We need a wheeled inspection robot for petrochemical plants. Operators now walk the pump rows every shift to read gauges, feel for hot bearings, listen, and sniff for gas, often in zone 1 (gas group IIB). The robot should do those rounds by itself for an 8 hour shift at 1 m/s, then charge unattended. It has to look all the way round and from the floor to straight overhead, with ordinary video, thermal imaging and methane detection, and keep its main camera usable in rain. It's outdoors: IP66, -20 to +50 °C.

The plants are tight. Keep it within 1.15 m long, 850 mm wide and 1.15 m high, and under 170 kg for the van's tail lift. It must turn round on the spot in a 1.25 m walkway and move straight sideways to line up with a gauge. It will meet uneven gratings, hoses that need 50 mm of clearance, and 25 degree ramps, where it must also hold with the power off. People will put a foot on its front corner (800 N) and a hand on the cameras (200 N). Allow 1,000 N against the front and on the lower flanks. It has to stop for people, and have a stop button.

We expect to sell about 60 a year, and I want the build cost under 35,000 euros. We have a normal machine-building shop with CNC milling and turning, sheet metal, welding, plastic forming and printing, and suppliers nearby for castings, forgings, extrusions, mouldings, gears, heat treatment, coatings and circuit boards. Don't plan on expensive tooling at that volume.

---

**What a shift in zone 1 asks**

I budget 150 kg, so each wheel carries 150 × 9.81 / 4 = 368 N. For kerbs and gaps I take three times that, 1.1 kN, with 880 N sideways. Enclosures are sized for an internal explosion of 10 bar. A 25° ramp pulls with 150 × 9.81 × sin 25° = 622 N.

**Keeping an explosion inside**

1. **Flameproof enclosures.** A purged hull would need gas for 8 hours and ducts to every steered wheel. Intrinsic safety can't feed 250 W motors. So motors, electronics, battery and cameras sit in flameproof rooms. The bumper's switching edge, the loudspeaker and the aerials stand outside them, on intrinsically safe circuits. The charging receiver, also outside, is potted.

2. **Round vessels.** The hull is a 220 × 10 mm tube: 1 MPa × 100 / 10 = 10 MPa. A flat wall 200 mm square of the same thickness would see about 0.31 × 200² / 10² = 124 MPa, and its bulging would open the flame gaps. Each hull cover takes 25.4 kN on eight M6, 158 MPa in the thread. The drum's cover takes 40.1 kN on ten M5, 282 MPa. A4-80 screws yield at 600 MPa.

3. **Battery in a drum under the belly.** 180 W × 8 h / 0.9 = 1,600 Wh, so I buy a 1,640 Wh pack of 130 NMC cells. Iron phosphate cells of the same size hold less than half the energy, and the pack wouldn't fit the 226 mm bore. The drum keeps this 10.5 kg low.

**Turning in a walkway**

4. **Four steered, driven wheels.** Skid steering can't move sideways. Turning on the spot, it would also drag the tyres across the floor: at a friction of 0.8 that takes 368 × 0.8 × 317 / 407 × 0.11 = 25 N m per wheel, more than the 23 rated. With ±90° of steering the robot crabs, and at 51° it spins within a 1.10 m circle. A pin stops each steering at 92°, before the wheel's cable is taut.

5. **One can above the tyre, one beside it.** The upright can steers; a milled arm reaches round the tyre to a drive can in line with the wheel. A motor in the hull would need a jointed shaft through the steering.
   - Drive: 0.8 N m × 32 × 0.9 = 23 N m rated, 55 peak. The ramp needs 17 N m.
   - Brake: 1.3 × 32 = 42 N m. In torque, two brakes alone match 756 N, more than the ramp's 622. With all four braked, the tyres need a friction of tan 25° = 0.47.
   - Steering: 0.32 × 100 × 0.7 = 22 N m. Scrubbing the tyre at standstill needs about 368 × 0.8 × 0.018 = 5 N m.

6. **One output shaft for both.** Steering and wheel share shaft, seal and tapered roller bearings, so 480 identical shafts a year serve the cost aim. The steering shaft is the worse loaded: 880 N × 249 mm = 219 N m, or 143 MPa at 25 mm diameter. Between the bearings lies a 25 mm flame path with 0.1 mm of diametral gap. The reducer carries torque only.

7. **Parallelogram suspension.** A rigid frame lifts a wheel on uneven grating and loses its drive and brake. A single swing arm would tilt the steering axis by up to 12°. Two 85 mm rockers keep it upright over 30 mm of travel. The spring gives about 15 N/mm and is fitted 19 mm short of its free length, 285 N, close to its share of the sprung weight.

**Seeing all round**

8. **Two camera housings on one tilt shaft.** Four instruments in a single box would need flat walls twice as wide. Two housings astride a centre body nearly balance about the tilt axis. A web ties each housing's long walls.

9. **Worm drives at 40:1.** They give 0.65 × 40 × 0.4 = 10 N m and lock themselves, so neither axis needs a brake. A hand pushing back on the middle of one housing makes 200 N × 0.195 m = 39 N m about the pan axis, which the worm must hold. Pan passes its leads through a slip ring. A wiper clears the zoom camera's window.

**Meeting people and plant**

10. **Bumper and guards.** An 8 mm steel plate on two struts carries a rubber switching edge. A foot on its front corner puts 1.9 kN on the nearer strut, and about 290 MPa in its upper M8. A strut 20 mm wide would see about 220 MPa in its neck, where 6061-T6 yields at 275; a factor of 1.25 is too little under a person's weight. So the struts are 25 mm wide: 220 × 20 / 25 = 176 MPa, a factor of 1.56. 1,000 N straight back, even at the outer corner, gives that neck about 100 MPa. Square-tube guards hang from 5 mm steel outriggers; 1,000 N sideways on a guard, opposite the outrigger's middle, gives about 209 MPa in the outrigger's 140 mm wide riser.

11. **Slow first, then touch.** The edge yields only 9 mm, so the lidar's guard field holds the robot to 0.15 m/s with anything within 0.6 m. At a touch, or at the stop button on the roof, a safety controller cuts drive power and drops the brakes.

12. **Formed ABS skin.** An injection tool of this size isn't paid back by 60 shells a year. Vacuum forming needs one simple tool each for shell and nose. The paint is antistatic.

13. **Contactless charging.** A receiver in the nose leaves no live contacts exposed. It gives 54 V × 6 A = 324 W, roughly five hours for a charge, and longer while the electronics run. In frost it then warms the full cells, up to 20 °C, until the robot leaves: their 150 W heater and 129 W of electronics stay within the 324.

**How the pieces are made**

- Cans, lids, covers, collars, hubs, lidar housing, mast post and wheels: 6061 bar or disc, turned, then milled or drilled. Castings would add patterns and a risk of leaks.
- Drum: turned from tube, welded to a laser-cut plate. Hull: sawn tube and laser-cut frames, welded. Each short end is bored for its flame path before it joins the tube.
- Head bodies, faces, swivel arms, rockers and bumper struts: milled 6061.
- Side brackets: laser-cut 6061. Bumper plate and outriggers: laser-cut S355. Guards: sawn and welded tube.
- Deck, trough, mast covers, rack and trays: 5052 sheet, cut and folded.
- Output shafts and worms: 42CrMo4. Suspension pins: hardened 420 stainless. Head shafts: 303.
- Tyres: antistatic NBR, compression-moulded.
- Bought: motors, reducers, bearings, worm wheels, dampers, battery, instruments, lidar, glands, controllers and seals.

**Cables**

- Each of the eight steering and wheel motors has its own hybrid cable and gland. The wheel motor's cable hangs in a 300 mm loop between two clips.
- The head's cable rises inside the mast post and leaves along the hollow tilt shaft.
- Hull leads plug into two panels at the rack's rear end.
- Bonding leads, antistatic tyres and a trailing rubber strip carry charge to the floor.

**Assembly and service**

1. Weld the hull and the drum, gauge the flame paths and pressure-test the empty enclosures.
2. Build the steering and drive cans; join them with the swivel arms.
3. Fit the hull's front cover, then pin on rockers, dampers and corners.
4. Bolt on drum, guards, bumper, charger, lidar and mast post.
5. Fit nose, shell, deck and mast covers.
6. Build the head on its spindle. The pan wheel goes in already meshed with its worm.
7. Lift the battery in from below and close the drum.
8. Slide in the wired rack from the rear, plug it in and close the cover.

For service the rack comes out rearward and the battery downward, with the hull's end frames on stands.

**Check against the brief**

The model doesn't yet have the larger pack, the deeper drum, the insulation and the safety-rated scanners that are required below before release.

- Length: met. 952 mm over bumper and tyres, about 1,035 with a rear drive can swung out, of 1,150 allowed.
- Width: met, 748 of 850 mm. Height: met, 1,011 mm, about 1,035 while tilting, of 1,150.
- Mass: 150 kg estimated; to be weighed. The larger pack, the insulation and the scanners have to fit into the 20 kg left below 170.
- Turning and sideways travel: met, 1.10 m circle in a 1.25 m walkway, and ±90°.
- Clearance: met. 59 mm under the drive cans, for hoses of 50; 100 under the drum, 88 with the suspension fully compressed. The flexible earthing strip trails on the floor.
- Gratings: 30 mm of wheel travel; to be tested.
- Speed: met, 1.07 m/s for the 1 m/s asked.
- Rounds by itself: not shown. Lidar, inertial unit and computer are aboard; finding the way and reading gauges have to be tested in a plant.
- Ramp: torque and brakes suffice; grip on wet steel to be tested.
- Shift: not shown. 1,640 × 0.9 / 180 = 8.2 h by calculation, only 2.5% over the 8, with new cells and an estimated driving power. That power has to be measured, and the larger pack sized for it and for ageing. Missed in frost, where cold cells give less, and below -15 °C also feed their own 150 W heater. They leave the dock warmed, but the bare drum lets them cool on the way. Before release, the robot also needs a larger pack in a deeper drum, which the clearance allows, with insulation that still lets the cells cool at +50 °C. Pack and insulation have to be sized together, with the scanners' power counted in.
- View, instruments and wiper: met; pan 360°, tilt ±90°. The loudspeaker's microphone listens, and a gas sensor sits in the rear cover.
- Front load: met, at about 100 of 275 MPa in the strut's neck. Foot load: met, at 176 of 275 MPa in the strut's neck. Flank load: met opposite the outrigger's middle, at 209 MPa where S355 yields at 355; at the guard's ends, where it also twists the outrigger, to be tested. Hand on the head: about 37 MPa in the pan spindle, but there is no slip clutch and the worm's flanks take the shock; to be tested.
- Zone 1, IP66 and -20 to +50 °C: to be tested and certified.
- Stop button: met, on the roof beside the mast.
- Stopping for people: missed. The edge alone can't stop the robot from full speed and covers only the front, and the lidar isn't a certified safety scanner. Before release, safety-rated scanners fit for zone 1 must guard every direction of travel, fed by the larger pack, since the present one leaves only 1,640 × 0.9 / 8 - 180 = 4.5 W. Their type, their places and the fields that they guard have to be worked out, and the stopping then tested.
- Unattended charging: to be tested at the dock.
- Cost: not costed; parts, work and tooling have to be priced against the 35,000 euros before release. Shared shafts, formed skins and the absence of casting tools serve it; the tyre mould is the main tool to pay for.
- Accepted: the head doesn't lift off as one module.

design.py (build123d, millimetres) builds the pieces and their assembly, and ends with product, the parts list, where each made piece names the folder of its shop programs. Part 1 of 6:

FILE: design.py
"""Flameproof inspection robot with four steered, driven wheels and a pan-tilt head. +x is to the rear, its left side is -y."""

import math
from functools import cache

from build123d import *


# ---- Axes
AXLE_X, STEER_Y, WHEEL_R = 317, 255, 110  # steering axes from the middle; wheel radius
STEER_Z, HUB_Y = 234, 258  # flange faces of the steering shaft and the wheel shaft
PAN_X, TILT_X, TILT_Z = 95, 36, 864
LIDAR_X = -181

# ---- Fasteners
PITCH = {3: 0.5, 4: 0.7, 5: 0.8, 6: 1, 8: 1.25, 12: 1.5, 16: 1.5, 30: 1.5}
CLEAR = {3: 3.4, 4: 4.5, 5: 5.5, 6: 6.6, 8: 9}
SINK_D = {3: 6.5, 4: 8, 5: 9.5, 6: 11, 8: 14}
FINE, SPIGOT_PLAY = 1.5, 0.1  # pitch of turned threads; gap of a flame path on the diameter
FLAME_L = 25  # flame path of every drive shaft
FLAME_PLACE = 0.025  # plus or minus, across the flats of a milled flame path
SHAFT_KEY, HEAD_KEY = (6, 14, 3.5, 2.8), (5, 16, 3, 2.3)  # DIN 6885 B and A: width, length, depth in the shaft and in the hub
CORD, CORD_W, CORD_DEPTH, RECESS_W = 2.5, 3, 2, 3.3  # O-rings, squeezed 20 % in a groove or in the recess of a mouth
LIP_T, LIP_L, LIP_END, LEAD_IN = 4, 20, 2, 1  # spigots of the head's covers; the chamfer that leads their O-rings in
EDGE_BREAK = 0.25  # chamfer on cut edges that a hand meets
TIGHT, SLIP = 0.02, 0.04  # interference of a key, or of a bearing in its housing (N7); play of a keyed hub
JOURNAL_FIT, WORM_FIT = 0.012, 0.006  # m5 on 25 and k5 on 10, both ground
CLINCH_D = {4: 5.4, 5: 6.4}
CLIP_REACH, CLIP_R, CLIP_T = 13, 5.5, 1.5  # P-clips of the wheel motors' cables: screw to cable, eye, tab
LUG_T, LUG_L, LUG_D, LUG_RISE = 0.8, 13, 4.4, 2.5  # ring terminals of the bonding leads

# ---- Hull
HULL_Z, HULL_D, HULL_WALL = 400, 220, 10
FRAME_T, FRAME_GAP, FRAME_BORE = 20, 36, 180
FRAME_TOP, FRAME_FOOT = 529, 243
HULL_END = AXLE_X + FRAME_GAP / 2
COVER_X, COVER_T, COVER_SPIGOT, COVER_PCD = HULL_END + FRAME_T, 12, 20, 200
STUB_L, FRAME_LEAD_IN, EYE_BOLT_Y, FRAME_CLIP = FRAME_GAP + FRAME_T / 2, 2, 28, (63, 262)
COLLAR_D, COLLAR_BORE, COLLAR_L, COLLAR_PCD, COLLAR_OUT = 110, 50, 33, 88, 118
COLLAR_HOLE, SIDE_PORTS, SPOT_FACE, SPOT_D = COLLAR_D + 0.4, (-240, -200, 150, 200), 1, 24
REAR_PORTS, AERIAL_PORTS, FRONT_PORTS = [(-50, -55), (50, -55)], [(-36, 62), (0, 70), (36, 62)], [(-70, 25)]
SERVICE_AT, SNIFFER_AT, SWITCH_AT, FITTING_L, CHARGER_LEAD = (0, -70), (0, 34), (52, 34), 20, (0, 40)
RACK_Z, RACK_W, RACK_T, RACK_HOLE, RACK_HOLE_X, RACK_FIX = 376, 136, 5, 44, 252, [(-40, 2), (40, 2)]
RACK_FLOAT, RACK_BUSH_D, RACK_FEET, RACK_FOOT_L = 4, 12, [(x, y) for x in (-312, 255) for y in (-56, 56)], 50  # rubber between rack and covers; the feet end 1 over the wall
RACK_END = COVER_X - COVER_SPIGOT - RACK_FLOAT
CHARGER_D, CHARGER_T, CHARGER_PCD, CHARGER_REACH = 100, 45, 86, 60  # its coil stands 15 behind the face of the nose
FRAME_EARTH, COVER_EARTH, RACK_EARTH = (125, 440), (-72, 8), (238, -42)  # M5 for the bonding leads, on bare spots

# ---- Belly drum and side guards
DRUM_D, DRUM_WALL, DRUM_FOOT, DRUM_PCD, DRUM_SCREWS = 250, 12, 100, 238, 10
BELLY_D, BELLY_T, BELLY_RING, BELLY_PCD, BELLY_SEAT = 274, 15, 100, 68, 1  # 12.7 of flame path between the screws' holes and the O-ring
BELLY_TOP = HULL_Z - COLLAR_OUT + BELLY_SEAT
DRUM_L = BELLY_TOP - BELLY_T - DRUM_FOOT - COVER_T
BATTERY_D, BATTERY_H, BATTERY_SEAT, BATTERY_PCD, BATTERY_SUNK = 222, 146, 206, 170, 13
BATTERY_TOP = BELLY_TOP - BELLY_T
GUARD, GUARD_WALL, GUARD_Z, GUARD_Y, GUARD_KNEE, GUARD_END, GUARD_WING = 30, 2, 203, 200, -5, 143, 62
FOOT_L, FOOT_W, FOOT_T, FOOT_PITCH = 78, 44, 8, 60
SHELF_Z, OUTRIGGER_T, OUTRIGGER_R, OUTRIGGER_HEEL, TAB_AT, TAB_T = 328, 5, 8, 72, (-128, 200), 3
OUTRIGGER_FIX = [(x, y) for y, row in [(84, (-60, 0, 60)), (117, (-35, 35))] for x in row]  # two rows take the moment of a foot on the guard
DRAG_W, DRAG_T, DRAG_EYE, DRAG_BEND, DRAG_TRAIL = 25, 3, 6, 40, 80  # the earthing strip that trails behind the drum

# ---- Suspension: a parallelogram of two rockers and a coil-over damper
PIVOT_Y, ROCKER_L, LOWER_Z, UPPER_Z = 100, 85, 255, 315
KNUCKLE_Y = PIVOT_Y + ROCKER_L
DAMPER_Y, DAMPER_Z = 150, 462
DAMPER_L = math.hypot(KNUCKLE_Y - DAMPER_Y, DAMPER_Z - UPPER_Z)
BUMP, DROOP = 12, 18
PIN_D, PIN_PLAY, BUSH_D, END_PLAY, WASHER_T = 10, 0.04, 12, 0.2, 1
ROCKER_T, ROCKER_IN, ROCKER_OUT = 22, FRAME_GAP / 2 + FRAME_T + WASHER_T + END_PLAY / 2, 52.8
SPRING_D, SPRING_WIRE, SPRING_L, SPRING_TOP = 34, 4, 70, 35
EYE_D, EYE_W, EYE_BORE = 19, 16, 13
BUFFER_D, BUFFER_L = 22, 12  # the bump stop on the damper's rod, inside the spring

# ---- Output shaft and bearings, the same in steering and wheel; z runs inward from the flange face
SHAFT_D, LAND_D, STUB_D, FLANGE_D, FLANGE_T, PILOT_D, FLANGE_PCD = 25, 32, 20, 60, 8, 24, 44
TAPER_D, TAPER_W, CUP_W, CAGE_ROOM, CAGE_BORE = 42, 12, 9, 3, 38  # 32905, and the relief that its cage asks behind the cup
BEARING_D, NOSE_SEAL_D, SEAL_W, NUT_W = 47, 70, 7, 7  # 16005 in the head; seal 60x70x7 on the flange's rim; KM5
JOURNAL_R, SEAT_R, HUB_BORE = (SHAFT_D + JOURNAL_FIT) / 2, (BEARING_D - TIGHT) / 2, SHAFT_D + SLIP
NOSE_Z, OUTER_Z, GEAR_Z, STUB_END = 1, FLANGE_T + 1, 72, 87
INNER_Z = OUTER_Z + TAPER_W + 2 * CAGE_ROOM + FLAME_L
NUT_Z, KEY_Z = INNER_Z + TAPER_W, STUB_END - SHAFT_KEY[1]
SHAFT_KEY_SEAT = (KEY_Z - SHAFT_KEY[0] / 2, STUB_END + SHAFT_KEY[0])  # two seats, open to the end
GEAR_D, GEAR_PILOT, GEAR_PCD, MOTOR_D, MOTOR_PCD = 66, 48, 56, 62, 54
WAVE_L, STEER_MOTOR_L, PLANET_L, WHEEL_MOTOR_L, BRAKE_L, ENCODER_L = 22, 18, 40, 40, 21, 7

# ---- Steering can, swivel arm, drive can, wheel
CAN_D, CAN_FOOT, CAN_TOP, CAN_BORE, CAN_THREAD, NECK_D, NECK_FLARE = 115, 33, 119, 84, 90, 78, 9
LID_T, LID_THREAD_L = 7, 12
SPANNER_D, SPANNER_DEPTH, SPANNER_INSET, LOCK_INSET = 5, 4, 6, 4.5  # each lid has two holes for a pin spanner and a locking screw
CAN_FLAT, CAN_SHOULDER, CAN_BOLTS, CAN_PORT, BRACKET_T = 54, 79, (43, 62), 93, 12  # 6 of metal lies between the upper thread and the motor's room
CAN_TAGS = [(turn + angle, z, m) for turn in (63, 243) for angle, z, m in [(-11.5, 76, 5), (0, 87, 4), (11.5, 76, 5)]]  # blind threads for earth strap and rating plate: angle, height, size
CAN_DOWELS, DOWEL_D, DOWEL_L = [(y, sum(CAN_BOLTS) / 2) for y in (-13, 13)], 6, 20
DOWEL_SLOT = 7  # each bracket takes its second dowel in a slot of this length, which points at the first
STEER_STOP, STEER_STOP_R, STEER_SLOT, STEER_SLOT_DEPTH = 92, 25.5, 6, 3.5  # a pin in the shaft's flange ends the steering's travel in an arc of the can, behind the lip seal
STEER_PIN_D, STEER_PIN_L, STEER_PIN_HOLE, STEER_PIN_DEPTH = 5, 10, 5.05, 5
ARM_W, ARM_T, ARM_TOE, ARM_HEEL, ARM_FOOT, TOE_T = 60, 11, 132, 190, 156, 11
ARM_BOLT_X, TOE_BOLT_Y, KNEE_BOLT_Y, KNEE_SEAT, ARM_CLIP = 17, 140, 171, 198, (181, 176)
DRIVE_D, DRIVE_COLLAR, DRIVE_STEP, DRIVE_END, DRIVE_BORE, DRIVE_THREAD, DRIVE_PORT = 95, 102, 132, 183, 68, 72, 156
RIM_D, RIM_BORE, RIM_IN, RIM_OUT, DISH_Z, SPOKES, WHEEL_TURN = 196, 184, -42, 22, 10, 5, 12
TYRE_W, TYRE_AT, TYRE_SHOULDER, TREAD_DEPTH, TREAD_BLOCKS = 70, -10, 7, 3, 36

# ---- Shell: corners of its facets
SHELL_T, SHELL_R, DRAFT = 4, 8, math.tan(math.radians(3))  # upright facets lean 3 degrees
ROOF_Z, ROOF_Y, ROOF_FRONT, ROOF_CORNER, ROOF_REAR = 587, 160, -256, 98, 200
WAIST_Z, WAIST_Y, NOSE_X, NOSE_Y, CHEEK_X, TAIL_X = 482, 237, -495, 163, -426, 392
FLANK_Y, FLANK_Z, SILL_Z = 302, 393, 344
WING_X, FLANK_FRONT, FLANK_REAR, FIN_X = -265, -135, 108, 235
BAND_Z, CHIN_X, CHIN_Z, ARCH_X, ARCH_Z = 447, -475, 328, -398, 373
SHELL_SCREW_X, SHELL_SCREW_Z, NOSE_SCREW_Y, NOSE_SCREW_Z = 55, 424, 66, 391
WELL_X, WELL_Y, RAMP_X, RIM_Y, RIM_Z, TAIL_GAP = -110, 80, -86, 108, 597, 150
DECK_END, DECK_NOTCH, PANEL_T = 318, 58, 2
STOP_AT, ROD_AT, STUB_AT, PUCK_AT = (84, -136), (224, -90), (279, -138), (246, -114)
SPEAKER_LEAD, SPEAKER_HOLE = (30, 0), 12
BUMPER_Z, BUMPER_T, BUMPER_BACK, STRUT_Y, STRUT_T = 307, 8, -398, 45, 25
BUMPER_LINE = [(-525, 169), (-427, 330), (-362, 374)]
STRUT_BOLTS, STRUT_FIX, STRUT_HEEL = (-428, -452), (253, 271), 36

# ---- Lidar and mast
LIDAR_BASE_D, LIDAR_CAP_D, LIDAR_GLASS_D, LIDAR_WALL = 133, 107, 96, 6
LIDAR_FLOOR, LIDAR_SILL, LIDAR_LINTEL, LIDAR_TOP, LIDAR_PCD = 68, 97, 136, 158, 70
STAND_D, STAND_BORE, STAND_TOP, STAND_PCD, STAND_GROOVE, FOOT_GROOVE = 60, 26, 56, 44, 36, -11
LIDAR_HUB, LIDAR_FOOT, LIDAR_SEAM, LIDAR_THREAD, LIDAR_ROOM, TIE_PCD = 32, 55, 62, 105, 69, 77
LIDAR_THREAD_L, LIDAR_SPANNER_PCD, LIDAR_LOCK_R, LIDAR_LOCK_L = 16, 117, 60, 30  # two holes for a pin spanner, and a locking screw outside the O-ring
POST_D, POST_BORE, POST_TOP, POST_PCD, POST_FLANGE = 72, 36, 741, 54, FRAME_TOP - HULL_Z - COLLAR_OUT
MAST_TOP, MAST_CREASE, MAST_FEET, SPEAKER_Z = 748, 596, [(-6, 35), (-6, -35), (186, 35), (186, -35)], 624
GRILLE, GRILLE_PITCH, VENT_X, VENT_L, VENT_W, VENT_Z = 5, 10, 100, 44, 4, (604, 612, 620)

# ---- Head: centre body
BODY_FRONT, BODY_REAR, BODY_Y, BODY_FOOT, BODY_TOP, PLATE_T, BODY_R, LID_BRIM = -48, 160, 77, 787, 950, 7, 10, 2
LID_BOSS, LID_STEP = 9, 4  # heights of the round boss on the lid, and of the step at its foot
BODY_WALL, SIDE_WALL, BODY_BEVEL = 10, 17, (20, 10)  # the long walls hold the hubs' blind threads, and are bevelled off toward the narrower ends
KEEPER_Y, KEEPER_H, KEEPER_SEAT, KEEPER_L = 72, 4, 4.3, 160  # a rib on each side of lid and floor holds the long walls in against an explosion
BODY_X, BODY_L = (BODY_FRONT + BODY_REAR) / 2, BODY_REAR - BODY_FRONT
BODY_BOLTS = [(x - BODY_X, y * (BODY_Y - SIDE_WALL + KEEPER_Y) / 2) for x in (-25, 35, 70, 137) for y in (-1, 1)] + [(x * (BODY_L - BODY_WALL) / 2, y) for x in (-1, 1) for y in (-45, 45)]
HUB_D, HUB_L, HUB_SPIGOT, HUB_PCD, HUB_SEAT, BALL_W = 130, 31, 65, 106, 16, 8  # bearings 16005, with C3 clearance for the fits on both rings
HUB_BEARING, HUB_THREAD = HUB_L - SEAL_W - 1 - BALL_W, 10.5  # the screws' holes are blind, with over 3 of metal behind the drill's point
SLEEVE_D, SLEEVE_L = 30, FLAME_L + 2  # between the inner rings, so that the nuts clamp past the balls
HUB_REACH, HUB_NOSE = SLEEVE_L + BALL_W - HUB_BEARING, 58  # from the wall's outside to the hub's inner end, and its diameter there
WHEEL_SPACER = 8  # between each worm wheel and its bearing
HUB_RING, TILT_RING, SHIM_T = 90, 90, 0.5  # bores of two O-rings, the hub's inside its screws; shims
SPINDLE_FLANGE, SPINDLE_SPIGOT, HOLLOW_D, TILT_END, TILT_NUT, TILT_PILOT, TILT_PCD, TILT_WIRE = 14, 20, 12, 143, 134, 50, 70, 20
TILT_RELIEF = 2  # chamfer on each tilt flange's rim: it bears on the housing alone, and leaves the back to centre on its spigot
TILT_STOP, STOP_R, STOP_PIN_L, STOP_SLOT, STOP_DEPTH = 92, 36, 16, 7, 6  # a pin in each tilt flange ends its travel in an arc of the hub
MODULE, TEETH, WORM_D, FACE_W, BACKLASH, WHEEL_PLANE = 1.5, 40, 18, 12, 0.04, 17  # worm gears 40:1
WHEEL_RIM, THROAT_R, HOB_R = 64, WORM_D / 2 - MODULE, WORM_D / 2 + 1.25 * MODULE  # the wheel's tips and roots are arcs about the worm's axis
WORM_Y, WORM_Z, WORM_SPAN, WORM_CHEEK, WORM_BALL_D, WORM_BALL_W = (MODULE * TEETH + WORM_D) / 2, 27, 29, 10, 26, 8  # bearings 7000
WORM_LEAD, WHEEL_L = math.pi * MODULE, WHEEL_PLANE + FACE_W / 2 + 1
WORM_FIX = [(x, WORM_Y + y) for x in (-24.5, 24.5) for y in (-11, 11)]
GEARMOTOR_W, GEARMOTOR_D, GEARMOTOR_L, GEARMOTOR_FLANGE, GEARMOTOR_BOLTS = 32, 30, 70, 4, [(x, y) for x in (-13, 13) for y in (-13, 13)]

# ---- Head: camera housings; z is the line of sight, x points away from the centre body
POD_Y, POD_X, POD_W, POD_H, POD_R, POD_L, POD_WALL, POD_ROOM_R, POD_BLEND = 195, -32, 134, 228, 20, 125, 12, 30, 3
EAR_AT, EAR_R, EAR_L, EAR_LEAN, FACE_T, FACE_STEP, BACK_T = (-61, 118), 29, 42, 28, 18, 4, 12
EAR_ROOM_R, FACE_LIP, BACK_IN = 20, 25, 6
WEB_T, WEB_BOSS, WEB_R, WEB_NOTCH = 8, 17, 10, 24  # a web ties the long walls, so that an explosion does not open the flame paths
WINDOW_Y, WINDOW_D, GLASS_D, GLASS_T, BEZEL_D, BEZEL_T, BEZEL_PCD = 55, 56, 70, 10, 104, 6, 94
GASKET_T, GASKET_SET, CEMENT = 1, 0.8, 0.2  # each window lies between two gaskets, squeezed 20 %, and is cemented round its rim
GLASS_POCKET, GLASS_Z = GLASS_T + 2 * GASKET_SET, FACE_T - GASKET_SET - GLASS_T
BACK_BOLTS = [(x, y) for x in (-50, 50) for y in (-99, 99)]
FACE_M, FACE_SUNK, FACE_BOLTS = 8, 8.5, [(-51, -99), (51, -99), (51, 99), (-17, 117)]
PORT_D, PORT_BORE, PORT_THREAD, PORT_THREAD_L = 50, 22, 30, 17
PORT_SPANNER_D, PORT_SPANNER_PCD, PORT_LOCK_R, PORT_LOCK_L = 3.2, 40, 21.2, 5  # two holes for a pin spanner, and a locking screw outside the O-ring
WIPER_X, WIPER_L, WIPER_BLOCK, WIPER_PITCH, WIPER_SUNK, WIPER_SWEEP = 36, 92, 10, 17, 4.5, [-12, 78]  # the blade stays on the bezel
WIPER_ARM_T, WIPER_ARM_L, LEAF_T, LEAF_W, LEAF_FIX, BLADE_L, BLADE_H = 6, 26, 0.4, 10, (-12, -20), 54, 5
WIPER_MOTOR_D, WIPER_EARS, WIPER_FLANGE = 25, [(0, -17), (0, 17)], 3
TRAY_Y, TRAY_W, TRAY_L, TRAY_T, TRAY_FIX, CAMERA_BOLTS = 85, 44, 76, 3, (-14, 14), (-95, -55)

# ---- Boards and the units on the rack (x, length, width, height)
BOARD_T, BOARD_R, POWER_BOARD, HEAD_BOARD, BOARD_EDGE, POWER_X, HEAD_BOARD_AT, SPACER_L = 1.6, 3, (150, 110), (100, 80), 5, 20, (88, 15), 8
COMPUTER, NETWORK, FAN, SAFETY, BARRIER = (-238, 140, 100, 55), (-127, 70, 100, 36), (-74, 25, 80, 80), (124, 46, 96, 58), (156, 15, 96, 58)
AUDIO_BARRIER, CONTACTOR, SIGNAL_PANEL = (172, 15, 96, 58), (204, 46, 96, 58), (293, 30, 96, 60)
SERVO_DRIVE, SERVO_X, INERTIAL, CONVERTER, POWER_PANEL = (0, 100, 76, 34), (-275, -165, -55, 55), (132, 40, 50, 22), (190, 60, 76, 34), (293, 30, 76, 40)  # under the tray
UNIT_EAR, UNIT_FLANGE, TERMINAL_AT = 10, 5.5, 33
POLE_Y, POLE_DROP, POLE_D, POLE_L = 13, 17, 12, 12  # the battery's two poles on the power panel's rear face, below the tray
PLUG_D, PLUG_L, PLUG_EXIT, PLUG_REACH, PLUG_DIP = 22, 22, 14, 28, 25  # their angled plugs: body, height and end of the barrel, degrees that it points down
POWER_PLUGS = {"supply": (62, -25), "contactor": (62, 0), "gas": (62, 25), "barrier": (38, -44), "safety": (30, 2), "head": (8, 2), "drives": (-62, -24), "fan": (-62, 24),
               "computer": (-42, 44), "network": (-20, 44), "lidar": (2, 44), "inertial": (24, 44)}  # where each lead meets its board
HEAD_PLUGS = {"ring": (42, 0), "pan": (-18, -33), "tilt": (-18, 33), "left": (13.5, 33), "right": (15, -33)}

UP, DOWN, REAR, FRONT, RIGHT, LEFT = (Vector(v) for v in [(0, 0, 1), (0, 0, -1), (1, 0, 0), (-1, 0, 0), (0, 1, 0), (0, -1, 0)])
ABOVE, BELOW = (Align.CENTER, Align.CENTER, Align.MIN), (Align.CENTER, Align.CENTER, Align.MAX)
SIDES = (-1, 1)


# ======== Features that many pieces have

def circle_of(count, pcd, z=0, start=0, centre=(0, 0)):
    turns = [math.radians(start + 360 * k / count) for k in range(count)]
    return [Vector(centre[0] + pcd / 2 * math.cos(a), centre[1] + pcd / 2 * math.sin(a), z) for a in turns]


def level(spots, z):
    return [Vector(x, y, z) for x, y in spots]


def facing(spots, way):
    """A place at each spot, with z along way."""
    return [Plane(spot, z_dir=way).location for spot in spots]


def both_halves(half):
    """An outline from its half on the positive side of its first coordinate."""
    return [*half, *[(-u, v) for u, v in reversed(half)]]


def outline(corners, radius=0, plane=Plane.XY):
    """A sketch through corners, which radius rounds."""
    area = sum(a[0] * b[1] - a[1] * b[0] for a, b in zip(corners, [*corners[1:], corners[0]]))
    with BuildSketch(plane) as sketch:
        Polygon(*(corners if area > 0 else corners[::-1]), align=None)
        if radius:
            fillet(sketch.vertices(), radius)
    return sketch.sketch


def turn(section, mode=Mode.ADD):
    """Revolves a half section of (radius, z) about z."""
    revolve(outline(section, plane=Plane.XZ), Axis.Z, mode=mode)


def hole(spots, way, d, depth):
    with Locations(*facing(spots, way)):
        Cylinder(d / 2, depth, align=BELOW, mode=Mode.SUBTRACT)


def drilled(spots, way, d, depth):
    """Blind holes that end in the drill's point."""
    hole(spots, way, d, depth)
    with Locations(*facing([Vector(s) - way * depth for s in spots], -way)):
        Cone(d / 2, 0, 0.3 * d, align=ABOVE, mode=Mode.SUBTRACT)


def tapped(spots, way, m, depth):
    hole(spots, way, m, depth)
    drilled(spots, way, m - PITCH[m], depth + 2 * PITCH[m])


def counterbored(spots, way, m, sunk, depth):
    hole(spots, way, CLEAR[m], depth)
    hole(spots, way, SINK_D[m], sunk)


def key_seat(key, shaft_d, z0, z1, side=1):
    width, _, sunk, _ = key
    with BuildSketch(Plane.YZ.offset(side * (shaft_d / 2 - sunk))) as slot:
        with Locations((0, (z0 + z1) / 2)):
            SlotOverall(z1 - z0, width - TIGHT, rotation=90)
    extrude(slot.sketch, side * width, mode=Mode.SUBTRACT)


def keyway(key, bore, z0, z1):
    width, *_, proud = key
    with Locations((0, 0, z0)):
        Box(bore / 2 + proud, width + SLIP, z1 - z0, align=(Align.MIN, Align.CENTER, Align.MIN), mode=Mode.SUBTRACT)


def face_groove(bore, z, way):
    """The groove of an O-ring in a face that looks along way."""
    floor = z - way.Z * CORD_DEPTH
    turn([(bore / 2, z), (bore / 2 + CORD_W, z), (bore / 2 + CORD_W, floor), (bore / 2, floor)], Mode.SUBTRACT)


def rim_groove(bore, r, z):
    """Half section of an O-ring's groove from z upward, in a spigot of radius r that enters a bore."""
    return [(r, z), (bore / 2 - CORD_DEPTH, z), (bore / 2 - CORD_DEPTH, z + CORD_W), (r, z + CORD_W)]


def sealed_lip(mouth_plan, length, solid, z=0, way=DOWN):
    """A cover's spigot, hollow beyond solid, with an O-ring's groove near its end. mouth_plan(inset) is the opening that it enters."""
    extrude(Pos(0, 0, z) * mouth_plan(SPIGOT_PLAY / 2), length, way)
    extrude(Pos(0, 0, z + way.Z * solid) * mouth_plan(LIP_T), length, way, mode=Mode.SUBTRACT)
    extrude(Pos(0, 0, z + way.Z * (length - LIP_END)) * (mouth_plan(-1) - mouth_plan(CORD_DEPTH)), CORD_W, -way, mode=Mode.SUBTRACT)


def lead_in(sleeve):
    """Chamfers the mouths at both ends of a sleeve."""
    ends = sleeve.faces().sort_by(Axis.Z)
    chamfer([edge for end in (ends[0], ends[-1]) for edge in end.inner_wires()[0].edges()], LEAD_IN)


def folded(facets, thickness, radius):
    """Bent sheet. facets: (parent, corners), anticlockwise seen from the face that they lie on; a flange's first two corners lie on its bend."""
    corners = [[Vector(p) for p in points] for _, points in facets]
    faces = [Face(Wire.make_polygon(points)) for points in corners]
    normals, bends = [f.normal_at() for f in faces], []
    for child, (parent, _) in list(enumerate(facets))[1:]:
        start, along = corners[child][0], (corners[child][1] - corners[child][0]).normalized()
        into = {child: normals[child].cross(along), parent: along.cross(normals[parent])}
        angle, outside = normals[parent].get_angle(normals[child]), normals[parent].dot(into[child]) < 0
        swing = radius + thickness * outside
        back = swing * math.tan(math.radians(angle / 2))
        for k in into:
            faces[k] = faces[k].split(Plane(start + into[k] * back, z_dir=into[k]))
        bends.append((parent, start, along, into, back, angle, -swing if outside else swing))
    solids = [Solid.extrude(f, n * -thickness) for f, n in zip(faces, normals)]
    for parent, start, along, into, back, angle, swing in bends:
        spans = [[(Vector(v) - start).dot(along) for v in faces[k].vertices() if abs((Vector(v) - start).dot(into[k]) - back) < 1e-4] for k in into]
        a, b = (start + into[parent] * back + along * s for s in (max(map(min, spans)), min(map(max, spans))))
        down = normals[parent] * -thickness
        solids.append(Solid.revolve(Face(Wire.make_polygon([a, b, b + down, a + down])), angle, Axis(a + normals[parent] * swing, along * math.copysign(1, swing))))
    return solids[0].fuse(*solids[1:]).clean()


def strip(section, widths, along):
    """Facets of a strip that is bent across: section is its 3D centre line, widths the half width at both ends of each leg."""
    points = [Vector(p) for p in section]
    return [(k - 1 if k else None, [a - along * u, a + along * u, b + along * v, b - along * v]) for k, (a, b, (u, v)) in enumerate(zip(points, points[1:], widths))]


def facet(a, b, c, inside=(0, 0, 420)):
    """The plane through three corners, facing away from inside."""
    normal = (Vector(b) - Vector(a)).cross(Vector(c) - Vector(a)).normalized()
    return Plane(a, z_dir=normal if normal.dot(Vector(a) - Vector(inside)) > 0 else -normal)


def leaning(a, b, lean, inside=(0, 0, 420)):
    """The upright plane through two corners, which moves outward by lean for each mm downward."""
    upright = facet(a, b, Vector(a) + DOWN, inside)
    return facet(a, b, Vector(a) + DOWN + upright.z_dir * lean, inside)


def paired(*planes):
    return [Plane((p.origin.X, s * p.origin.Y, p.origin.Z), z_dir=(p.z_dir.X, s * p.z_dir.Y, p.z_dir.Z)) for p in planes for s in SIDES]


def faceted(lobes, inset):
    """A solid with rounded edges; each of its lobes lies inset behind a list of planes."""
    cores = []
    for planes in lobes:
        cores.append(Solid.make_box(1400, 1000, 800, Plane((-700, -500, 0))))
        for plane in planes:
            cores[-1] = cores[-1].split(plane.offset(-SHELL_R), Keep.BOTTOM)
    return cores[0].fuse(*cores[1:]).clean().solid().offset_3d(None, SHELL_R - inset)


# ======== Hull: a welded flameproof tube along x, with z = 0 on its axis

PIVOTS = [(s * PIVOT_Y, z - HULL_Z) for s in SIDES for z in (LOWER_Z, UPPER_Z)] + [(s * DAMPER_Y, DAMPER_Z - HULL_Z) for s in SIDES]
STRUT_HOLES = [(s * STRUT_Y, z - HULL_Z) for s in SIDES for z in STRUT_FIX]
DECK_FIX = [Vector(s * 30, FRAME_TOP - HULL_Z, FRAME_T / 2) for s in SIDES]
FRAME_OUTLINE = both_halves([(y, z - HULL_Z) for y, z in [(PIVOT_Y + 13, FRAME_FOOT), (PIVOT_Y + 13, 335), (126, 400), (DAMPER_Y + 14, 448), (DAMPER_Y + 14, 474), (45, FRAME_TOP)]])
COVER_SECTION = [(0, COVER_T), (HULL_D / 2 - 1, COVER_T), (HULL_D / 2, COVER_T - 1), (HULL_D / 2, 0)]
CLIP_HOLES = [(s * y, z - HULL_Z) for y, z in (FRAME_CLIP, FRAME_EARTH) for s in SIDES]
UNITS = {"Audio barrier": AUDIO_BARRIER, "Computer": COMPUTER, "Network unit": NETWORK, "Fan": FAN, "Safety controller": SAFETY, "Barrier": BARRIER, "Contactor": CONTACTOR, "Signal panel": SIGNAL_PANEL}
LOWER_UNITS = {"Inertial unit": INERTIAL, "Converter": CONVERTER, "Power panel": POWER_PANEL}


def spigot(d):
    """Half section of a cover's spigot, with the groove of an O-ring of 3 mm cord."""
    r = (d - SPIGOT_PLAY) / 2
    return [(r, 0), (r, -2), (d / 2 - 2.5, -2), (d / 2 - 2.5, -6), (r, -6), (r, 1 - COVER_SPIGOT), (r - 0.5, -COVER_SPIGOT)]


def unit_ears(unit, x=0):
    return [(x + unit[0] + s * unit[1] / 4, s * (unit[2] + UNIT_EAR) / 2) for s in SIDES]


UPPER_EARS = [ear for unit in UNITS.values() for ear in unit_ears(unit)]
LOWER_EARS = [(x, -y) for ears in [*map(unit_ears, LOWER_UNITS.values()), *(unit_ears(SERVO_DRIVE, x) for x in SERVO_X)] for x, y in ears]


def board_holes(size, x=0):
    return [(x + u * (size[0] / 2 - BOARD_EDGE), v * (size[1] / 2 - BOARD_EDGE)) for u in SIDES for v in SIDES]


def make_hull_tube():
    with BuildPart() as tube:
        Cylinder(HULL_D / 2, 2 * (HULL_END - STUB_L), rotation=(0, 90, 0))
        Cylinder(HULL_D / 2 - HULL_WALL, 2 * HULL_END, rotation=(0, 90, 0), mode=Mode.SUBTRACT)
        hole([(x, 0, HULL_D / 2) for x in (LIDAR_X, PAN_X)], UP, COLLAR_HOLE, HULL_D / 4)
        hole([(0, 0, -HULL_D / 2)], DOWN, COLLAR_HOLE, HULL_D / 4)
        for side in SIDES:
            ports = [(x, side * HULL_D / 2, 0) for x in SIDE_PORTS]
            hole(ports, RIGHT * side, SPOT_D, SPOT_FACE)
            hole(ports, RIGHT * side, 16, 2 * HULL_WALL)  # M16x1.5
    return tube.part


def make_hull_stub():
    """With its two frames it is welded into a short hull end, which is bored before it takes the tube."""
    with BuildPart() as stub:
        with BuildSketch(Plane.YZ):
            Circle(HULL_D / 2)
            Circle(HULL_D / 2 - HULL_WALL, mode=Mode.SUBTRACT)
        extrude(amount=STUB_L)
    return stub.part


def make_end_frame():
    """Its flat foot takes a jack or a stand, its top two eye bolts."""
    r = FRAME_BORE / 2
    with BuildPart() as frame:
        extrude(outline(FRAME_OUTLINE, 12), FRAME_T)
        turn([(0, 0), (r, 0), (r, FRAME_T - FRAME_LEAD_IN), (r + FRAME_LEAD_IN * math.tan(math.radians(30)), FRAME_T), (0, FRAME_T)], Mode.SUBTRACT)
        hole(level(PIVOTS, FRAME_T), UP, PIN_D, FRAME_T)
        hole(level(STRUT_HOLES, FRAME_T), UP, 8, FRAME_T)
        hole(level(CLIP_HOLES, FRAME_T), UP, 5, FRAME_T)
        tapped(circle_of(8, COVER_PCD, FRAME_T, 22.5), UP, 6, 12)
        tapped([(s * EYE_BOLT_Y, FRAME_TOP - HULL_Z, FRAME_T / 2) for s in SIDES], RIGHT, 8, 16)  # DIN 580 M8
    return frame.part


def make_ring_frame():
    with BuildPart() as frame:
        extrude(outline(FRAME_OUTLINE, 12), FRAME_T)
        hole([(0, 0, FRAME_T)], UP, HULL_D + 0.4, FRAME_T)  # cut to suit the tube of each lot
        hole(level(PIVOTS, FRAME_T), UP, PIN_D, FRAME_T)
        hole(level(CLIP_HOLES, FRAME_T), UP, 5, FRAME_T)
        tapped(DECK_FIX, RIGHT, 5, 12)
    return frame.part


COLLAR_SECTION = [(COLLAR_BORE / 2, -COLLAR_L), (COLLAR_BORE / 2, -1), (COLLAR_BORE / 2 + 1, 0), (COLLAR_D / 2, 0), (COLLAR_D / 2, 1 - COLLAR_L), (COLLAR_D / 2 - 1, -COLLAR_L)]


def make_collar(pcd=COLLAR_PCD):
    with BuildPart() as collar:
        turn(COLLAR_SECTION)
        tapped(circle_of(6, pcd), UP, 6, 14)
    return collar.part


def make_belly_collar():
    return make_collar(BELLY_PCD)


HULL_COVER_SECTION = [*COVER_SECTION, *spigot(FRAME_BORE), (0, -COVER_SPIGOT)]


def hull_cover():
    turn(HULL_COVER_SECTION)
    hole(circle_of(8, COVER_PCD, COVER_T, 22.5), UP, CLEAR[6], COVER_T)
    drilled(level(RACK_FIX, -COVER_SPIGOT), DOWN, 7.98, 11)  # pointed dowels that carry the rack


def make_front_cover():
    with BuildPart() as cover:
        hull_cover()
        hole(level(FRONT_PORTS, COVER_T), UP, 12, COVER_T + COVER_SPIGOT)  # M12x1.5
        hole(level([CHARGER_LEAD], COVER_T), UP, 16, COVER_T + COVER_SPIGOT)  # M16x1.5
        tapped(circle_of(4, CHARGER_PCD, COVER_T, 45), UP, 5, 12)
    return cover.part


def make_rear_cover():
    with BuildPart() as cover:
        hull_cover()
        hole(level([*REAR_PORTS, SERVICE_AT, SNIFFER_AT, SWITCH_AT], COVER_T), UP, 16, COVER_T + COVER_SPIGOT)  # M16x1.5
        hole(level(AERIAL_PORTS, COVER_T), UP, 12, COVER_T + COVER_SPIGOT)  # M12x1.5
        tapped(level([COVER_EARTH], -COVER_SPIGOT), DOWN, 5, 9)
    return cover.part


def make_rack():
    """Slides in from the rear on its feet, until the covers' dowels lift it. z = 0 is the top of its tray."""
    half, ear, lip = RACK_W / 2, 56, HULL_Z - RACK_Z + 18
    end, skirt = RACK_END - RACK_T, RACK_END - 20
    tray = [(-end, -half, 0), (end, -half, 0), (end, half, 0), (-end, half, 0)]
    ends = [(0, [(s * end, s * ear, 0), (s * end, -s * ear, 0), (s * end, -s * ear, lip), (s * end, s * ear, lip)]) for s in SIDES]
    skirts = [(0, [(-s * skirt, s * half, 0), (s * skirt, s * half, 0), (s * skirt, s * half, 24), (-s * skirt, s * half, 24)]) for s in SIDES]
    with BuildPart() as rack:
        add(folded([(None, tray), *ends, *skirts], RACK_T, 6))
        for s in SIDES:
            hole([(s * RACK_END, y, HULL_Z - RACK_Z + z) for y, z in RACK_FIX], REAR * s, RACK_BUSH_D, RACK_T)
        hole([(RACK_HOLE_X, 0, 0)], UP, RACK_HOLE, RACK_T)
        hole(level([*UPPER_EARS, *LOWER_EARS, *RACK_FEET], 0), UP, 4, RACK_T)
        hole(level(board_holes(POWER_BOARD, POWER_X), 0), UP, 3, RACK_T)
        hole(level([RACK_EARTH], 0), UP, 5, RACK_T)
    return rack.part


def make_board(size):
    with BuildPart() as board:
        with BuildSketch():
            RectangleRounded(*size, BOARD_R)
        extrude(amount=BOARD_T)
        hole(level(board_holes(size), BOARD_T), UP, 3.2, BOARD_T)
    return board.part


def make_power_board():
    return make_board(POWER_BOARD)


def make_head_board():
    return make_board(HEAD_BOARD)


# ======== Belly drum, which holds the battery, and side guards

def make_belly_plate():
    with BuildPart() as plate:
        Cylinder(BELLY_D / 2, BELLY_T, align=BELOW)
        hole([(0, 0, 0)], UP, COLLAR_BORE, BELLY_T)
        hole([(0, 0, 0)], UP, COLLAR_D + 2 * SPIGOT_PLAY, BELLY_SEAT)
        counterbored(circle_of(6, BELLY_PCD, -BELLY_T), DOWN, 6, 6.5, BELLY_T)
        tapped(circle_of(3, BATTERY_PCD, -BELLY_T), DOWN, 6, 8.5)
        tapped([(x, s * y, 0) for x, y in OUTRIGGER_FIX for s in SIDES], UP, 6, 8.5)
        face_groove(BELLY_RING, -BELLY_SEAT, UP)
    return plate.part


DRUM_BORE = DRUM_D - 2 * DRUM_WALL  # the cover's threads stand in the middle of the wall
DRUM_SECTION = [(DRUM_BORE / 2 + 1, 0), (DRUM_D / 2, 0), (DRUM_D / 2, DRUM_L), (DRUM_BORE / 2, DRUM_L), (DRUM_BORE / 2, 2)]
DRUM_COVER_SECTION = [(0, COVER_T), (DRUM_D / 2 - 1, COVER_T), (DRUM_D / 2, COVER_T - 1), (DRUM_D / 2, EDGE_BREAK), (DRUM_D / 2 - EDGE_BREAK, 0),
                      *spigot(DRUM_BORE), (BATTERY_SEAT / 2 + 0.5, -COVER_SPIGOT), (BATTERY_SEAT / 2 + 0.5, -2), (0, -2)]


def make_drum():
    with BuildPart() as drum:
        turn(DRUM_SECTION)
        tapped(circle_of(DRUM_SCREWS, DRUM_PCD), DOWN, 5, 12)
    return drum.part


def make_drum_cover():
    with BuildPart() as cover:
        turn(DRUM_COVER_SECTION)
        counterbored(circle_of(DRUM_SCREWS, DRUM_PCD, COVER_T), UP, 5, 5.5, COVER_T)
    return cover.part


POST_AT = [(GUARD_KNEE - (GUARD_WING - GUARD / 2) / 2 ** 0.5, GUARD_Y - (GUARD_WING - GUARD / 2) / 2 ** 0.5, 45), (GUARD_END - GUARD / 2, GUARD_Y, 0)]
GUARD_POST_L = SHELF_Z - OUTRIGGER_T - FOOT_T - GUARD_Z - GUARD / 2
FOOT_BOLTS = [Vector(x + s * FOOT_PITCH / 2, y) for x, y, _ in POST_AT for s in SIDES]
MITRE = 22.5


def guard_tube(length, mitre=0):
    """Along x from 0, where it is mitred."""
    with BuildPart() as tube:
        with BuildSketch(Plane.YZ.offset(-GUARD)):
            RectangleRounded(GUARD, GUARD, 2 * GUARD_WALL)
            RectangleRounded(GUARD - 2 * GUARD_WALL, GUARD - 2 * GUARD_WALL, GUARD_WALL, mode=Mode.SUBTRACT)
        extrude(amount=length + GUARD)
        split(bisect_by=Plane((0, 0, 0), z_dir=REAR.rotate(Axis.Z, mitre)))
    return tube.part


def make_guard_rail():
    return guard_tube(GUARD_END - GUARD_KNEE, MITRE)


def make_guard_wing():
    return guard_tube(GUARD_WING, MITRE)


def make_guard_post():
    return guard_tube(GUARD_POST_L)


def make_guard_foot():
    with BuildPart() as foot:
        with BuildSketch():
            RectangleRounded(FOOT_L, FOOT_W, 6)
            Circle(4, mode=Mode.SUBTRACT)  # vents the post
        extrude(amount=FOOT_T)
        hole([(s * FOOT_PITCH / 2, 0, FOOT_T) for s in SIDES], UP, 6, FOOT_T)
    return foot.part


def make_outrigger():
    """Carries one flank of the shell, one wing of the nose and one guard."""
    foot = BELLY_TOP + OUTRIGGER_T
    tab = [on_flank(z, inset=SHELL_T + OUTRIGGER_T) for z in (SHELL_SCREW_Z - 24, SHELL_SCREW_Z + 14)]
    section = [(0, OUTRIGGER_HEEL, foot), (0, 130, foot), (0, 132, SHELF_Z), (0, 228, SHELF_Z), *tab]
    with BuildPart() as outrigger:
        add(folded(strip(section, [(70, 70), (70, 70), (172, 172), (75, 75), (75, 75)], REAR), OUTRIGGER_T, OUTRIGGER_R))
        hole(level(OUTRIGGER_FIX, foot), UP, CLEAR[6], OUTRIGGER_T)
        hole([(s * TAB_AT[0], TAB_AT[1], SHELF_Z) for s in SIDES], UP, CLEAR[6], OUTRIGGER_T)
        hole([(s * p.X, p.Y, SHELF_Z) for p in FOOT_BOLTS for s in SIDES], UP, CLEAR[6], OUTRIGGER_T)
        hole(shell_screws(1, SHELL_T), flank_way(1), CLINCH_D[5], OUTRIGGER_T)
    return outrigger.part


# ======== Suspension

def make_rocker():
    """From its inner pin, along x, to its outer pin at y = ROCKER_L."""
    with BuildPart() as rocker:
        with BuildSketch(Plane.YZ):
            with Locations((ROCKER_L / 2, 0)):
                SlotCenterToCenter(ROCKER_L, ROCKER_T)
        extrude(amount=ROCKER_OUT, both=True)
        with BuildSketch():
            with Locations((0, -5), (0, ROCKER_L - 1)):
                RectangleRounded(2 * ROCKER_IN, 52, 7)
        extrude(amount=ROCKER_T, both=True, mode=Mode.SUBTRACT)
        hole([(ROCKER_OUT, y, 0) for y in (0, ROCKER_L)], REAR, BUSH_D, 2 * ROCKER_OUT)
    return rocker.part


def pin_section(grip):
    """A headed pin with the groove of a DIN 6799 8 clip."""
    r, end = (PIN_D - PIN_PLAY) / 2, grip / 2
    return [(0, -end - 3), (6.5, -end - 3), (7, -end - 2.5), (7, -end), (r, -end), (r, end), (4, end), (4, end + 1.05), (r, end + 1.05), (r, end + 3), (r - 0.8, end + 3.8), (1.5, end + 3.8), (0, end + 1.2)]


PIVOT_GRIP, KNUCKLE_GRIP, DAMPER_GRIP = 2 * CAN_FLAT, 2 * (CAN_FLAT + BRACKET_T) + 1, FRAME_GAP + 2 * FRAME_T + 1


def make_pin(grip):
    with BuildPart() as pin:
        turn(pin_section(grip))
    return pin.part


def make_pivot_pin():
    return make_pin(PIVOT_GRIP)


def make_knuckle_pin():
    return make_pin(KNUCKLE_GRIP)


def make_damper_pin():
    return make_pin(DAMPER_GRIP)


def make_side_bracket():
    """Drawn in the robot's y and z, from the steering axis and its flange face."""
    pin, low, high, shoulder = KNUCKLE_Y - STEER_Y, LOWER_Z - STEER_Z, UPPER_Z - STEER_Z, CAN_SHOULDER
    with BuildPart() as bracket:
        extrude(outline([(pin - 12, low - 12), (pin + 12, low - 12), (-18, CAN_FOOT), (30, CAN_FOOT), (30, shoulder), (-26, shoulder), (pin + 16, high + 12), (pin - 12, high + 12)], 6), BRACKET_T)
        hole(level([(pin, low), (pin, high)], BRACKET_T), UP, PIN_D, BRACKET_T)
        hole([(0, z, BRACKET_T) for z in CAN_BOLTS], UP, CLEAR[8], BRACKET_T)
        hole(level(CAN_DOWELS[:1], BRACKET_T), UP, DOWEL_D + TIGHT, BRACKET_T)
        with BuildSketch():
            with Locations(CAN_DOWELS[1]):
                SlotOverall(DOWEL_SLOT, DOWEL_D + SLIP)
        extrude(amount=BRACKET_T, mode=Mode.SUBTRACT)
    return bracket.part

def eye_bush_section(gap, play):
    """Slipped into a damper's eye from each side, it spaces the eye in a gap."""
    r, out, deep = (EYE_BORE - SLIP) / 2, (gap - EYE_W) / 2 - play, 0.1 - EYE_W / 2
    return [(PIN_D / 2, deep), (r - 0.4, deep), (r, deep + 0.4), (r, 0), (8, 0), (8, out), (PIN_D / 2 + 0.3, out), (PIN_D / 2, out - 0.3)]


UPPER_BUSH_SECTION, LOWER_BUSH_SECTION = eye_bush_section(FRAME_GAP, 0.5), eye_bush_section(2 * ROCKER_IN, END_PLAY)


def make_upper_eye_bush():
    with BuildPart() as bush:
        turn(UPPER_BUSH_SECTION)
    return bush.part


def make_lower_eye_bush():
    with BuildPart() as bush:
        turn(LOWER_BUSH_SECTION)
    return bush.part


def make_spring():
    with BuildPart() as spring:
        Cylinder(SPRING_D / 2, SPRING_L, align=ABOVE)
        Cylinder(SPRING_D / 2 - SPRING_WIRE, SPRING_L, align=ABOVE, mode=Mode.SUBTRACT)
    return spring.part


# ======== Steering and wheel drives

FLAME_R, CUP_R, NOSE_SEAL_R = JOURNAL_R + SPIGOT_PLAY / 2, (TAPER_D - TIGHT) / 2, (NOSE_SEAL_D - TIGHT) / 2
SHAFT_SECTION = [(0, -4), (PILOT_D / 2 - 0.52, -4), (PILOT_D / 2 - 0.02, -3.5), (PILOT_D / 2 - 0.02, 0), (FLANGE_D / 2 - 0.5, 0), (FLANGE_D / 2, 0.5), (FLANGE_D / 2, FLANGE_T - LEAD_IN), (FLANGE_D / 2 - 0.5, FLANGE_T),
                 (LAND_D / 2, FLANGE_T), (LAND_D / 2 - 1, OUTER_Z), (JOURNAL_R, OUTER_Z), (JOURNAL_R, NUT_Z - 4), (11.3, NUT_Z - 4), (11.3, NUT_Z - 1), (SHAFT_D / 2, NUT_Z - 1),
                 (SHAFT_D / 2, GEAR_Z - 2), (SHAFT_D / 2 - 1, GEAR_Z - 1), (STUB_D / 2 - 0.01, GEAR_Z - 1), (STUB_D / 2 - 0.01, STUB_END - 0.5), (STUB_D / 2 - 0.51, STUB_END), (0, STUB_END)]
WEB_BORES = [(CAGE_BORE / 2, INNER_Z), (CAGE_BORE / 2, INNER_Z - CAGE_ROOM), (FLAME_R, INNER_Z - CAGE_ROOM),
             (FLAME_R, OUTER_Z + TAPER_W + CAGE_ROOM), (CAGE_BORE / 2, OUTER_Z + TAPER_W + CAGE_ROOM), (CAGE_BORE / 2, OUTER_Z + TAPER_W)]
SEAL_BORES = [(FLANGE_D / 2 + 2, OUTER_Z + 1), (FLANGE_D / 2 + 2, NOSE_Z + SEAL_W), (NOSE_SEAL_R, NOSE_Z + SEAL_W), (NOSE_SEAL_R, NOSE_Z + 0.5), (NOSE_SEAL_R + 0.5, NOSE_Z)]
NOSE_BORES = [(GEAR_PILOT / 2 + 0.5, GEAR_Z), (GEAR_PILOT / 2, GEAR_Z - 0.5), (GEAR_PILOT / 2, NUT_Z), (CUP_R, INNER_Z + CUP_W), (CUP_R, INNER_Z), *WEB_BORES,
              (CUP_R, OUTER_Z + TAPER_W), (CUP_R, OUTER_Z + 1.5), (CUP_R + 0.5, OUTER_Z + 1), *SEAL_BORES]


def mouth(thread, bore, top, length=LID_THREAD_L):
    """Half section of a can's threaded mouth: O-ring recess, thread, relief."""
    r, end = thread / 2, top - length - 0.5
    return [(r + RECESS_W, top), (r + RECESS_W, top - CORD_DEPTH), (r, top - CORD_DEPTH), (r, end), (r + 0.3, end), (r + 0.3, end - 3), (bore / 2, end - 3), (bore / 2, GEAR_Z)]


def lid_section(d, thread):
    r, end = thread / 2, -LID_THREAD_L
    return [(0, LID_T), (d / 2 - 1.5, LID_T), (d / 2, LID_T - 1.5), (d / 2, 0.5), (d / 2 - 0.5, 0), (r - 1.2, 0), (r - 1.2, -2.5), (r, -2.5), (r, end + 1), (r - 1, end), (r - 6, end), (r - 6, 2), (0, 2)]


CAN_SECTION = [(NECK_D / 2 - 1, NOSE_Z), (NECK_D / 2, NOSE_Z + 1), (NECK_D / 2, CAN_FOOT - NECK_FLARE), (NECK_D / 2 + NECK_FLARE, CAN_FOOT), (CAN_D / 2 - 2, CAN_FOOT), (CAN_D / 2, CAN_FOOT + 2), (CAN_D / 2, CAN_TOP),
               *mouth(CAN_THREAD, CAN_BORE, CAN_TOP), *NOSE_BORES]
DRIVE_SECTION = [(NECK_D / 2 - 1, NOSE_Z), (NECK_D / 2, NOSE_Z + 1), (NECK_D / 2, 28), (DRIVE_COLLAR / 2, 40), (DRIVE_COLLAR / 2, DRIVE_STEP), (DRIVE_D / 2, DRIVE_STEP + 3), (DRIVE_D / 2, DRIVE_END),
                 *mouth(DRIVE_THREAD, DRIVE_BORE, DRIVE_END), *NOSE_BORES]
CAN_PORT_SEAT, DRIVE_PORT_SEAT, STEER_SLOT_Z = CAN_D / 2 - 1.5, DRIVE_D / 2 - 2, SEAL_BORES[0][1]
FOOT_SCREWS = [Vector(s * ARM_BOLT_X, ARM_FOOT - WHEEL_R, HUB_Y - y) for y in (TOE_BOLT_Y, KNEE_BOLT_Y) for s in SIDES]


def make_output_shaft():
    with BuildPart() as shaft:
        turn(SHAFT_SECTION)
        hole(circle_of(SPOKES, FLANGE_PCD, 0, 90), DOWN, 6, FLANGE_T)
        drilled(circle_of(2, 2 * STEER_STOP_R, FLANGE_T), UP, STEER_PIN_HOLE, STEER_PIN_DEPTH)  # a steering shaft has its stop pin in the one away from the can's port
        for side in SIDES:
            key_seat(SHAFT_KEY, STUB_D, *SHAFT_KEY_SEAT, side)
    return shaft.part


def make_steering_can():
    with BuildPart() as can:
        turn(CAN_SECTION)
        tapped(circle_of(4, GEAR_PCD, GEAR_Z, 45), UP, 4, 8)
        for side in SIDES:
            with Locations((side * (CAN_FLAT + 5), 0, CAN_SHOULDER)):
                Box(10, CAN_D, CAN_SHOULDER - CAN_FOOT + 1, align=BELOW, mode=Mode.SUBTRACT)
            tapped([(side * CAN_FLAT, 0, z) for z in CAN_BOLTS], REAR * side, 8, 13)
            drilled([(side * CAN_FLAT, y, z) for y, z in CAN_DOWELS], REAR * side, DOWEL_D - TIGHT, DOWEL_L / 2 + 1)
        hole([(CAN_D / 2, 0, CAN_PORT)], REAR, SPOT_D, CAN_D / 2 - CAN_PORT_SEAT)
        hole([(CAN_D / 2, 0, CAN_PORT)], REAR, 16, 20)  # M16x1.5
        for angle, z, m in CAN_TAGS:
            way = REAR.rotate(Axis.Z, angle)
            tapped([way * CAN_D / 2 + UP * z], way, m, 9)
        sweep_angle = STEER_STOP - math.degrees((STEER_SLOT - STEER_PIN_D) / 2 / STEER_STOP_R)
        with BuildSketch(Plane.XY.offset(STEER_SLOT_Z)):
            SlotArc(Edge.make_circle(STEER_STOP_R, start_angle=180 - sweep_angle, end_angle=180 + sweep_angle), STEER_SLOT)
        extrude(amount=STEER_SLOT_DEPTH, mode=Mode.SUBTRACT)
    return can.part


def make_lid(d, thread):
    with BuildPart() as lid:
        turn(lid_section(d, thread))
        hole(circle_of(2, d - 2 * SPANNER_INSET, LID_T, 90), UP, SPANNER_D, SPANNER_DEPTH)
        hole([(d / 2 - LOCK_INSET, 0, LID_T)], UP, 3, LID_T)
    return lid.part


def make_steering_lid():
    return make_lid(CAN_D, CAN_THREAD)


def make_drive_can():
    with BuildPart() as can:
        turn(DRIVE_SECTION)
        tapped(circle_of(4, GEAR_PCD, GEAR_Z, 45), UP, 4, 8)
        with Locations((0, ARM_FOOT - WHEEL_R + 5, HUB_Y - ARM_HEEL - 0.05)):
            Box(DRIVE_COLLAR, 10, ARM_HEEL - ARM_TOE + 0.1, align=ABOVE, mode=Mode.SUBTRACT)
        tapped(FOOT_SCREWS, RIGHT, 6, 9.5)
        for side in SIDES:  # one port takes the gland, the other a plug, so that one can fits both sides
            hole([(side * DRIVE_D / 2, 0, DRIVE_PORT)], REAR * side, SPOT_D, DRIVE_D / 2 - DRIVE_PORT_SEAT)
            hole([(side * DRIVE_D / 2, 0, DRIVE_PORT)], REAR * side, 16, 16)  # M16x1.5
    return can.part


def make_drive_cap():
    return make_lid(DRIVE_D, DRIVE_THREAD)


def make_swivel_arm():
    """From the steering flange; y is outboard."""
    under = STEER_Z - ARM_T
    side = [(STEER_Y + ARM_W / 2, STEER_Z), (202, STEER_Z), (154, 203), (150, ARM_FOOT + TOE_T), (ARM_TOE, ARM_FOOT + TOE_T), (ARM_TOE, ARM_FOOT), (ARM_HEEL, ARM_FOOT), (ARM_HEEL, 186), (206, under), (STEER_Y + ARM_W / 2, under)]
    with BuildPart() as arm:
        with BuildSketch(Plane.YZ) as profile:
            Polygon(*[(y - STEER_Y, z - STEER_Z) for y, z in side], align=None)
            fillet([v for v in profile.vertices() if (round(v.X) + STEER_Y, round(v.Y) + STEER_Z) in (side[1], side[2], side[7], side[8])], 12)
            fillet([v for v in profile.vertices() if (round(v.X) + STEER_Y, round(v.Y) + STEER_Z) == side[3]], 6.2)
        extrude(amount=ARM_W / 2, both=True)
        with BuildSketch():
            Rectangle(ARM_W, ARM_W, align=(Align.CENTER, Align.MIN))
            Circle(ARM_W / 2, mode=Mode.SUBTRACT)
        extrude(amount=-ARM_T, mode=Mode.SUBTRACT)
        hole([(0, 0, 0)], UP, PILOT_D, ARM_T)
        counterbored(circle_of(SPOKES, FLANGE_PCD, -ARM_T, 90), DOWN, 6, 6.5, ARM_T)
        hole([(s * ARM_BOLT_X, y - STEER_Y, ARM_FOOT - STEER_Z) for s in SIDES for y in (TOE_BOLT_Y, KNEE_BOLT_Y)], DOWN, CLEAR[6], KNEE_SEAT - ARM_FOOT)
        hole([(s * ARM_BOLT_X, KNEE_BOLT_Y - STEER_Y, 0) for s in SIDES], UP, 12, STEER_Z - KNEE_SEAT)
        hole([(s * ARM_BOLT_X, TOE_BOLT_Y - STEER_Y, ARM_FOOT + TOE_T + 5 - STEER_Z) for s in SIDES], UP, 12, 8)
        for side in SIDES:  # the cable's clip takes the one that faces the rear
            tapped([(side * ARM_W / 2, ARM_CLIP[0] - STEER_Y, ARM_CLIP[1] - STEER_Z)], REAR * side, 5, 10)
    return arm.part
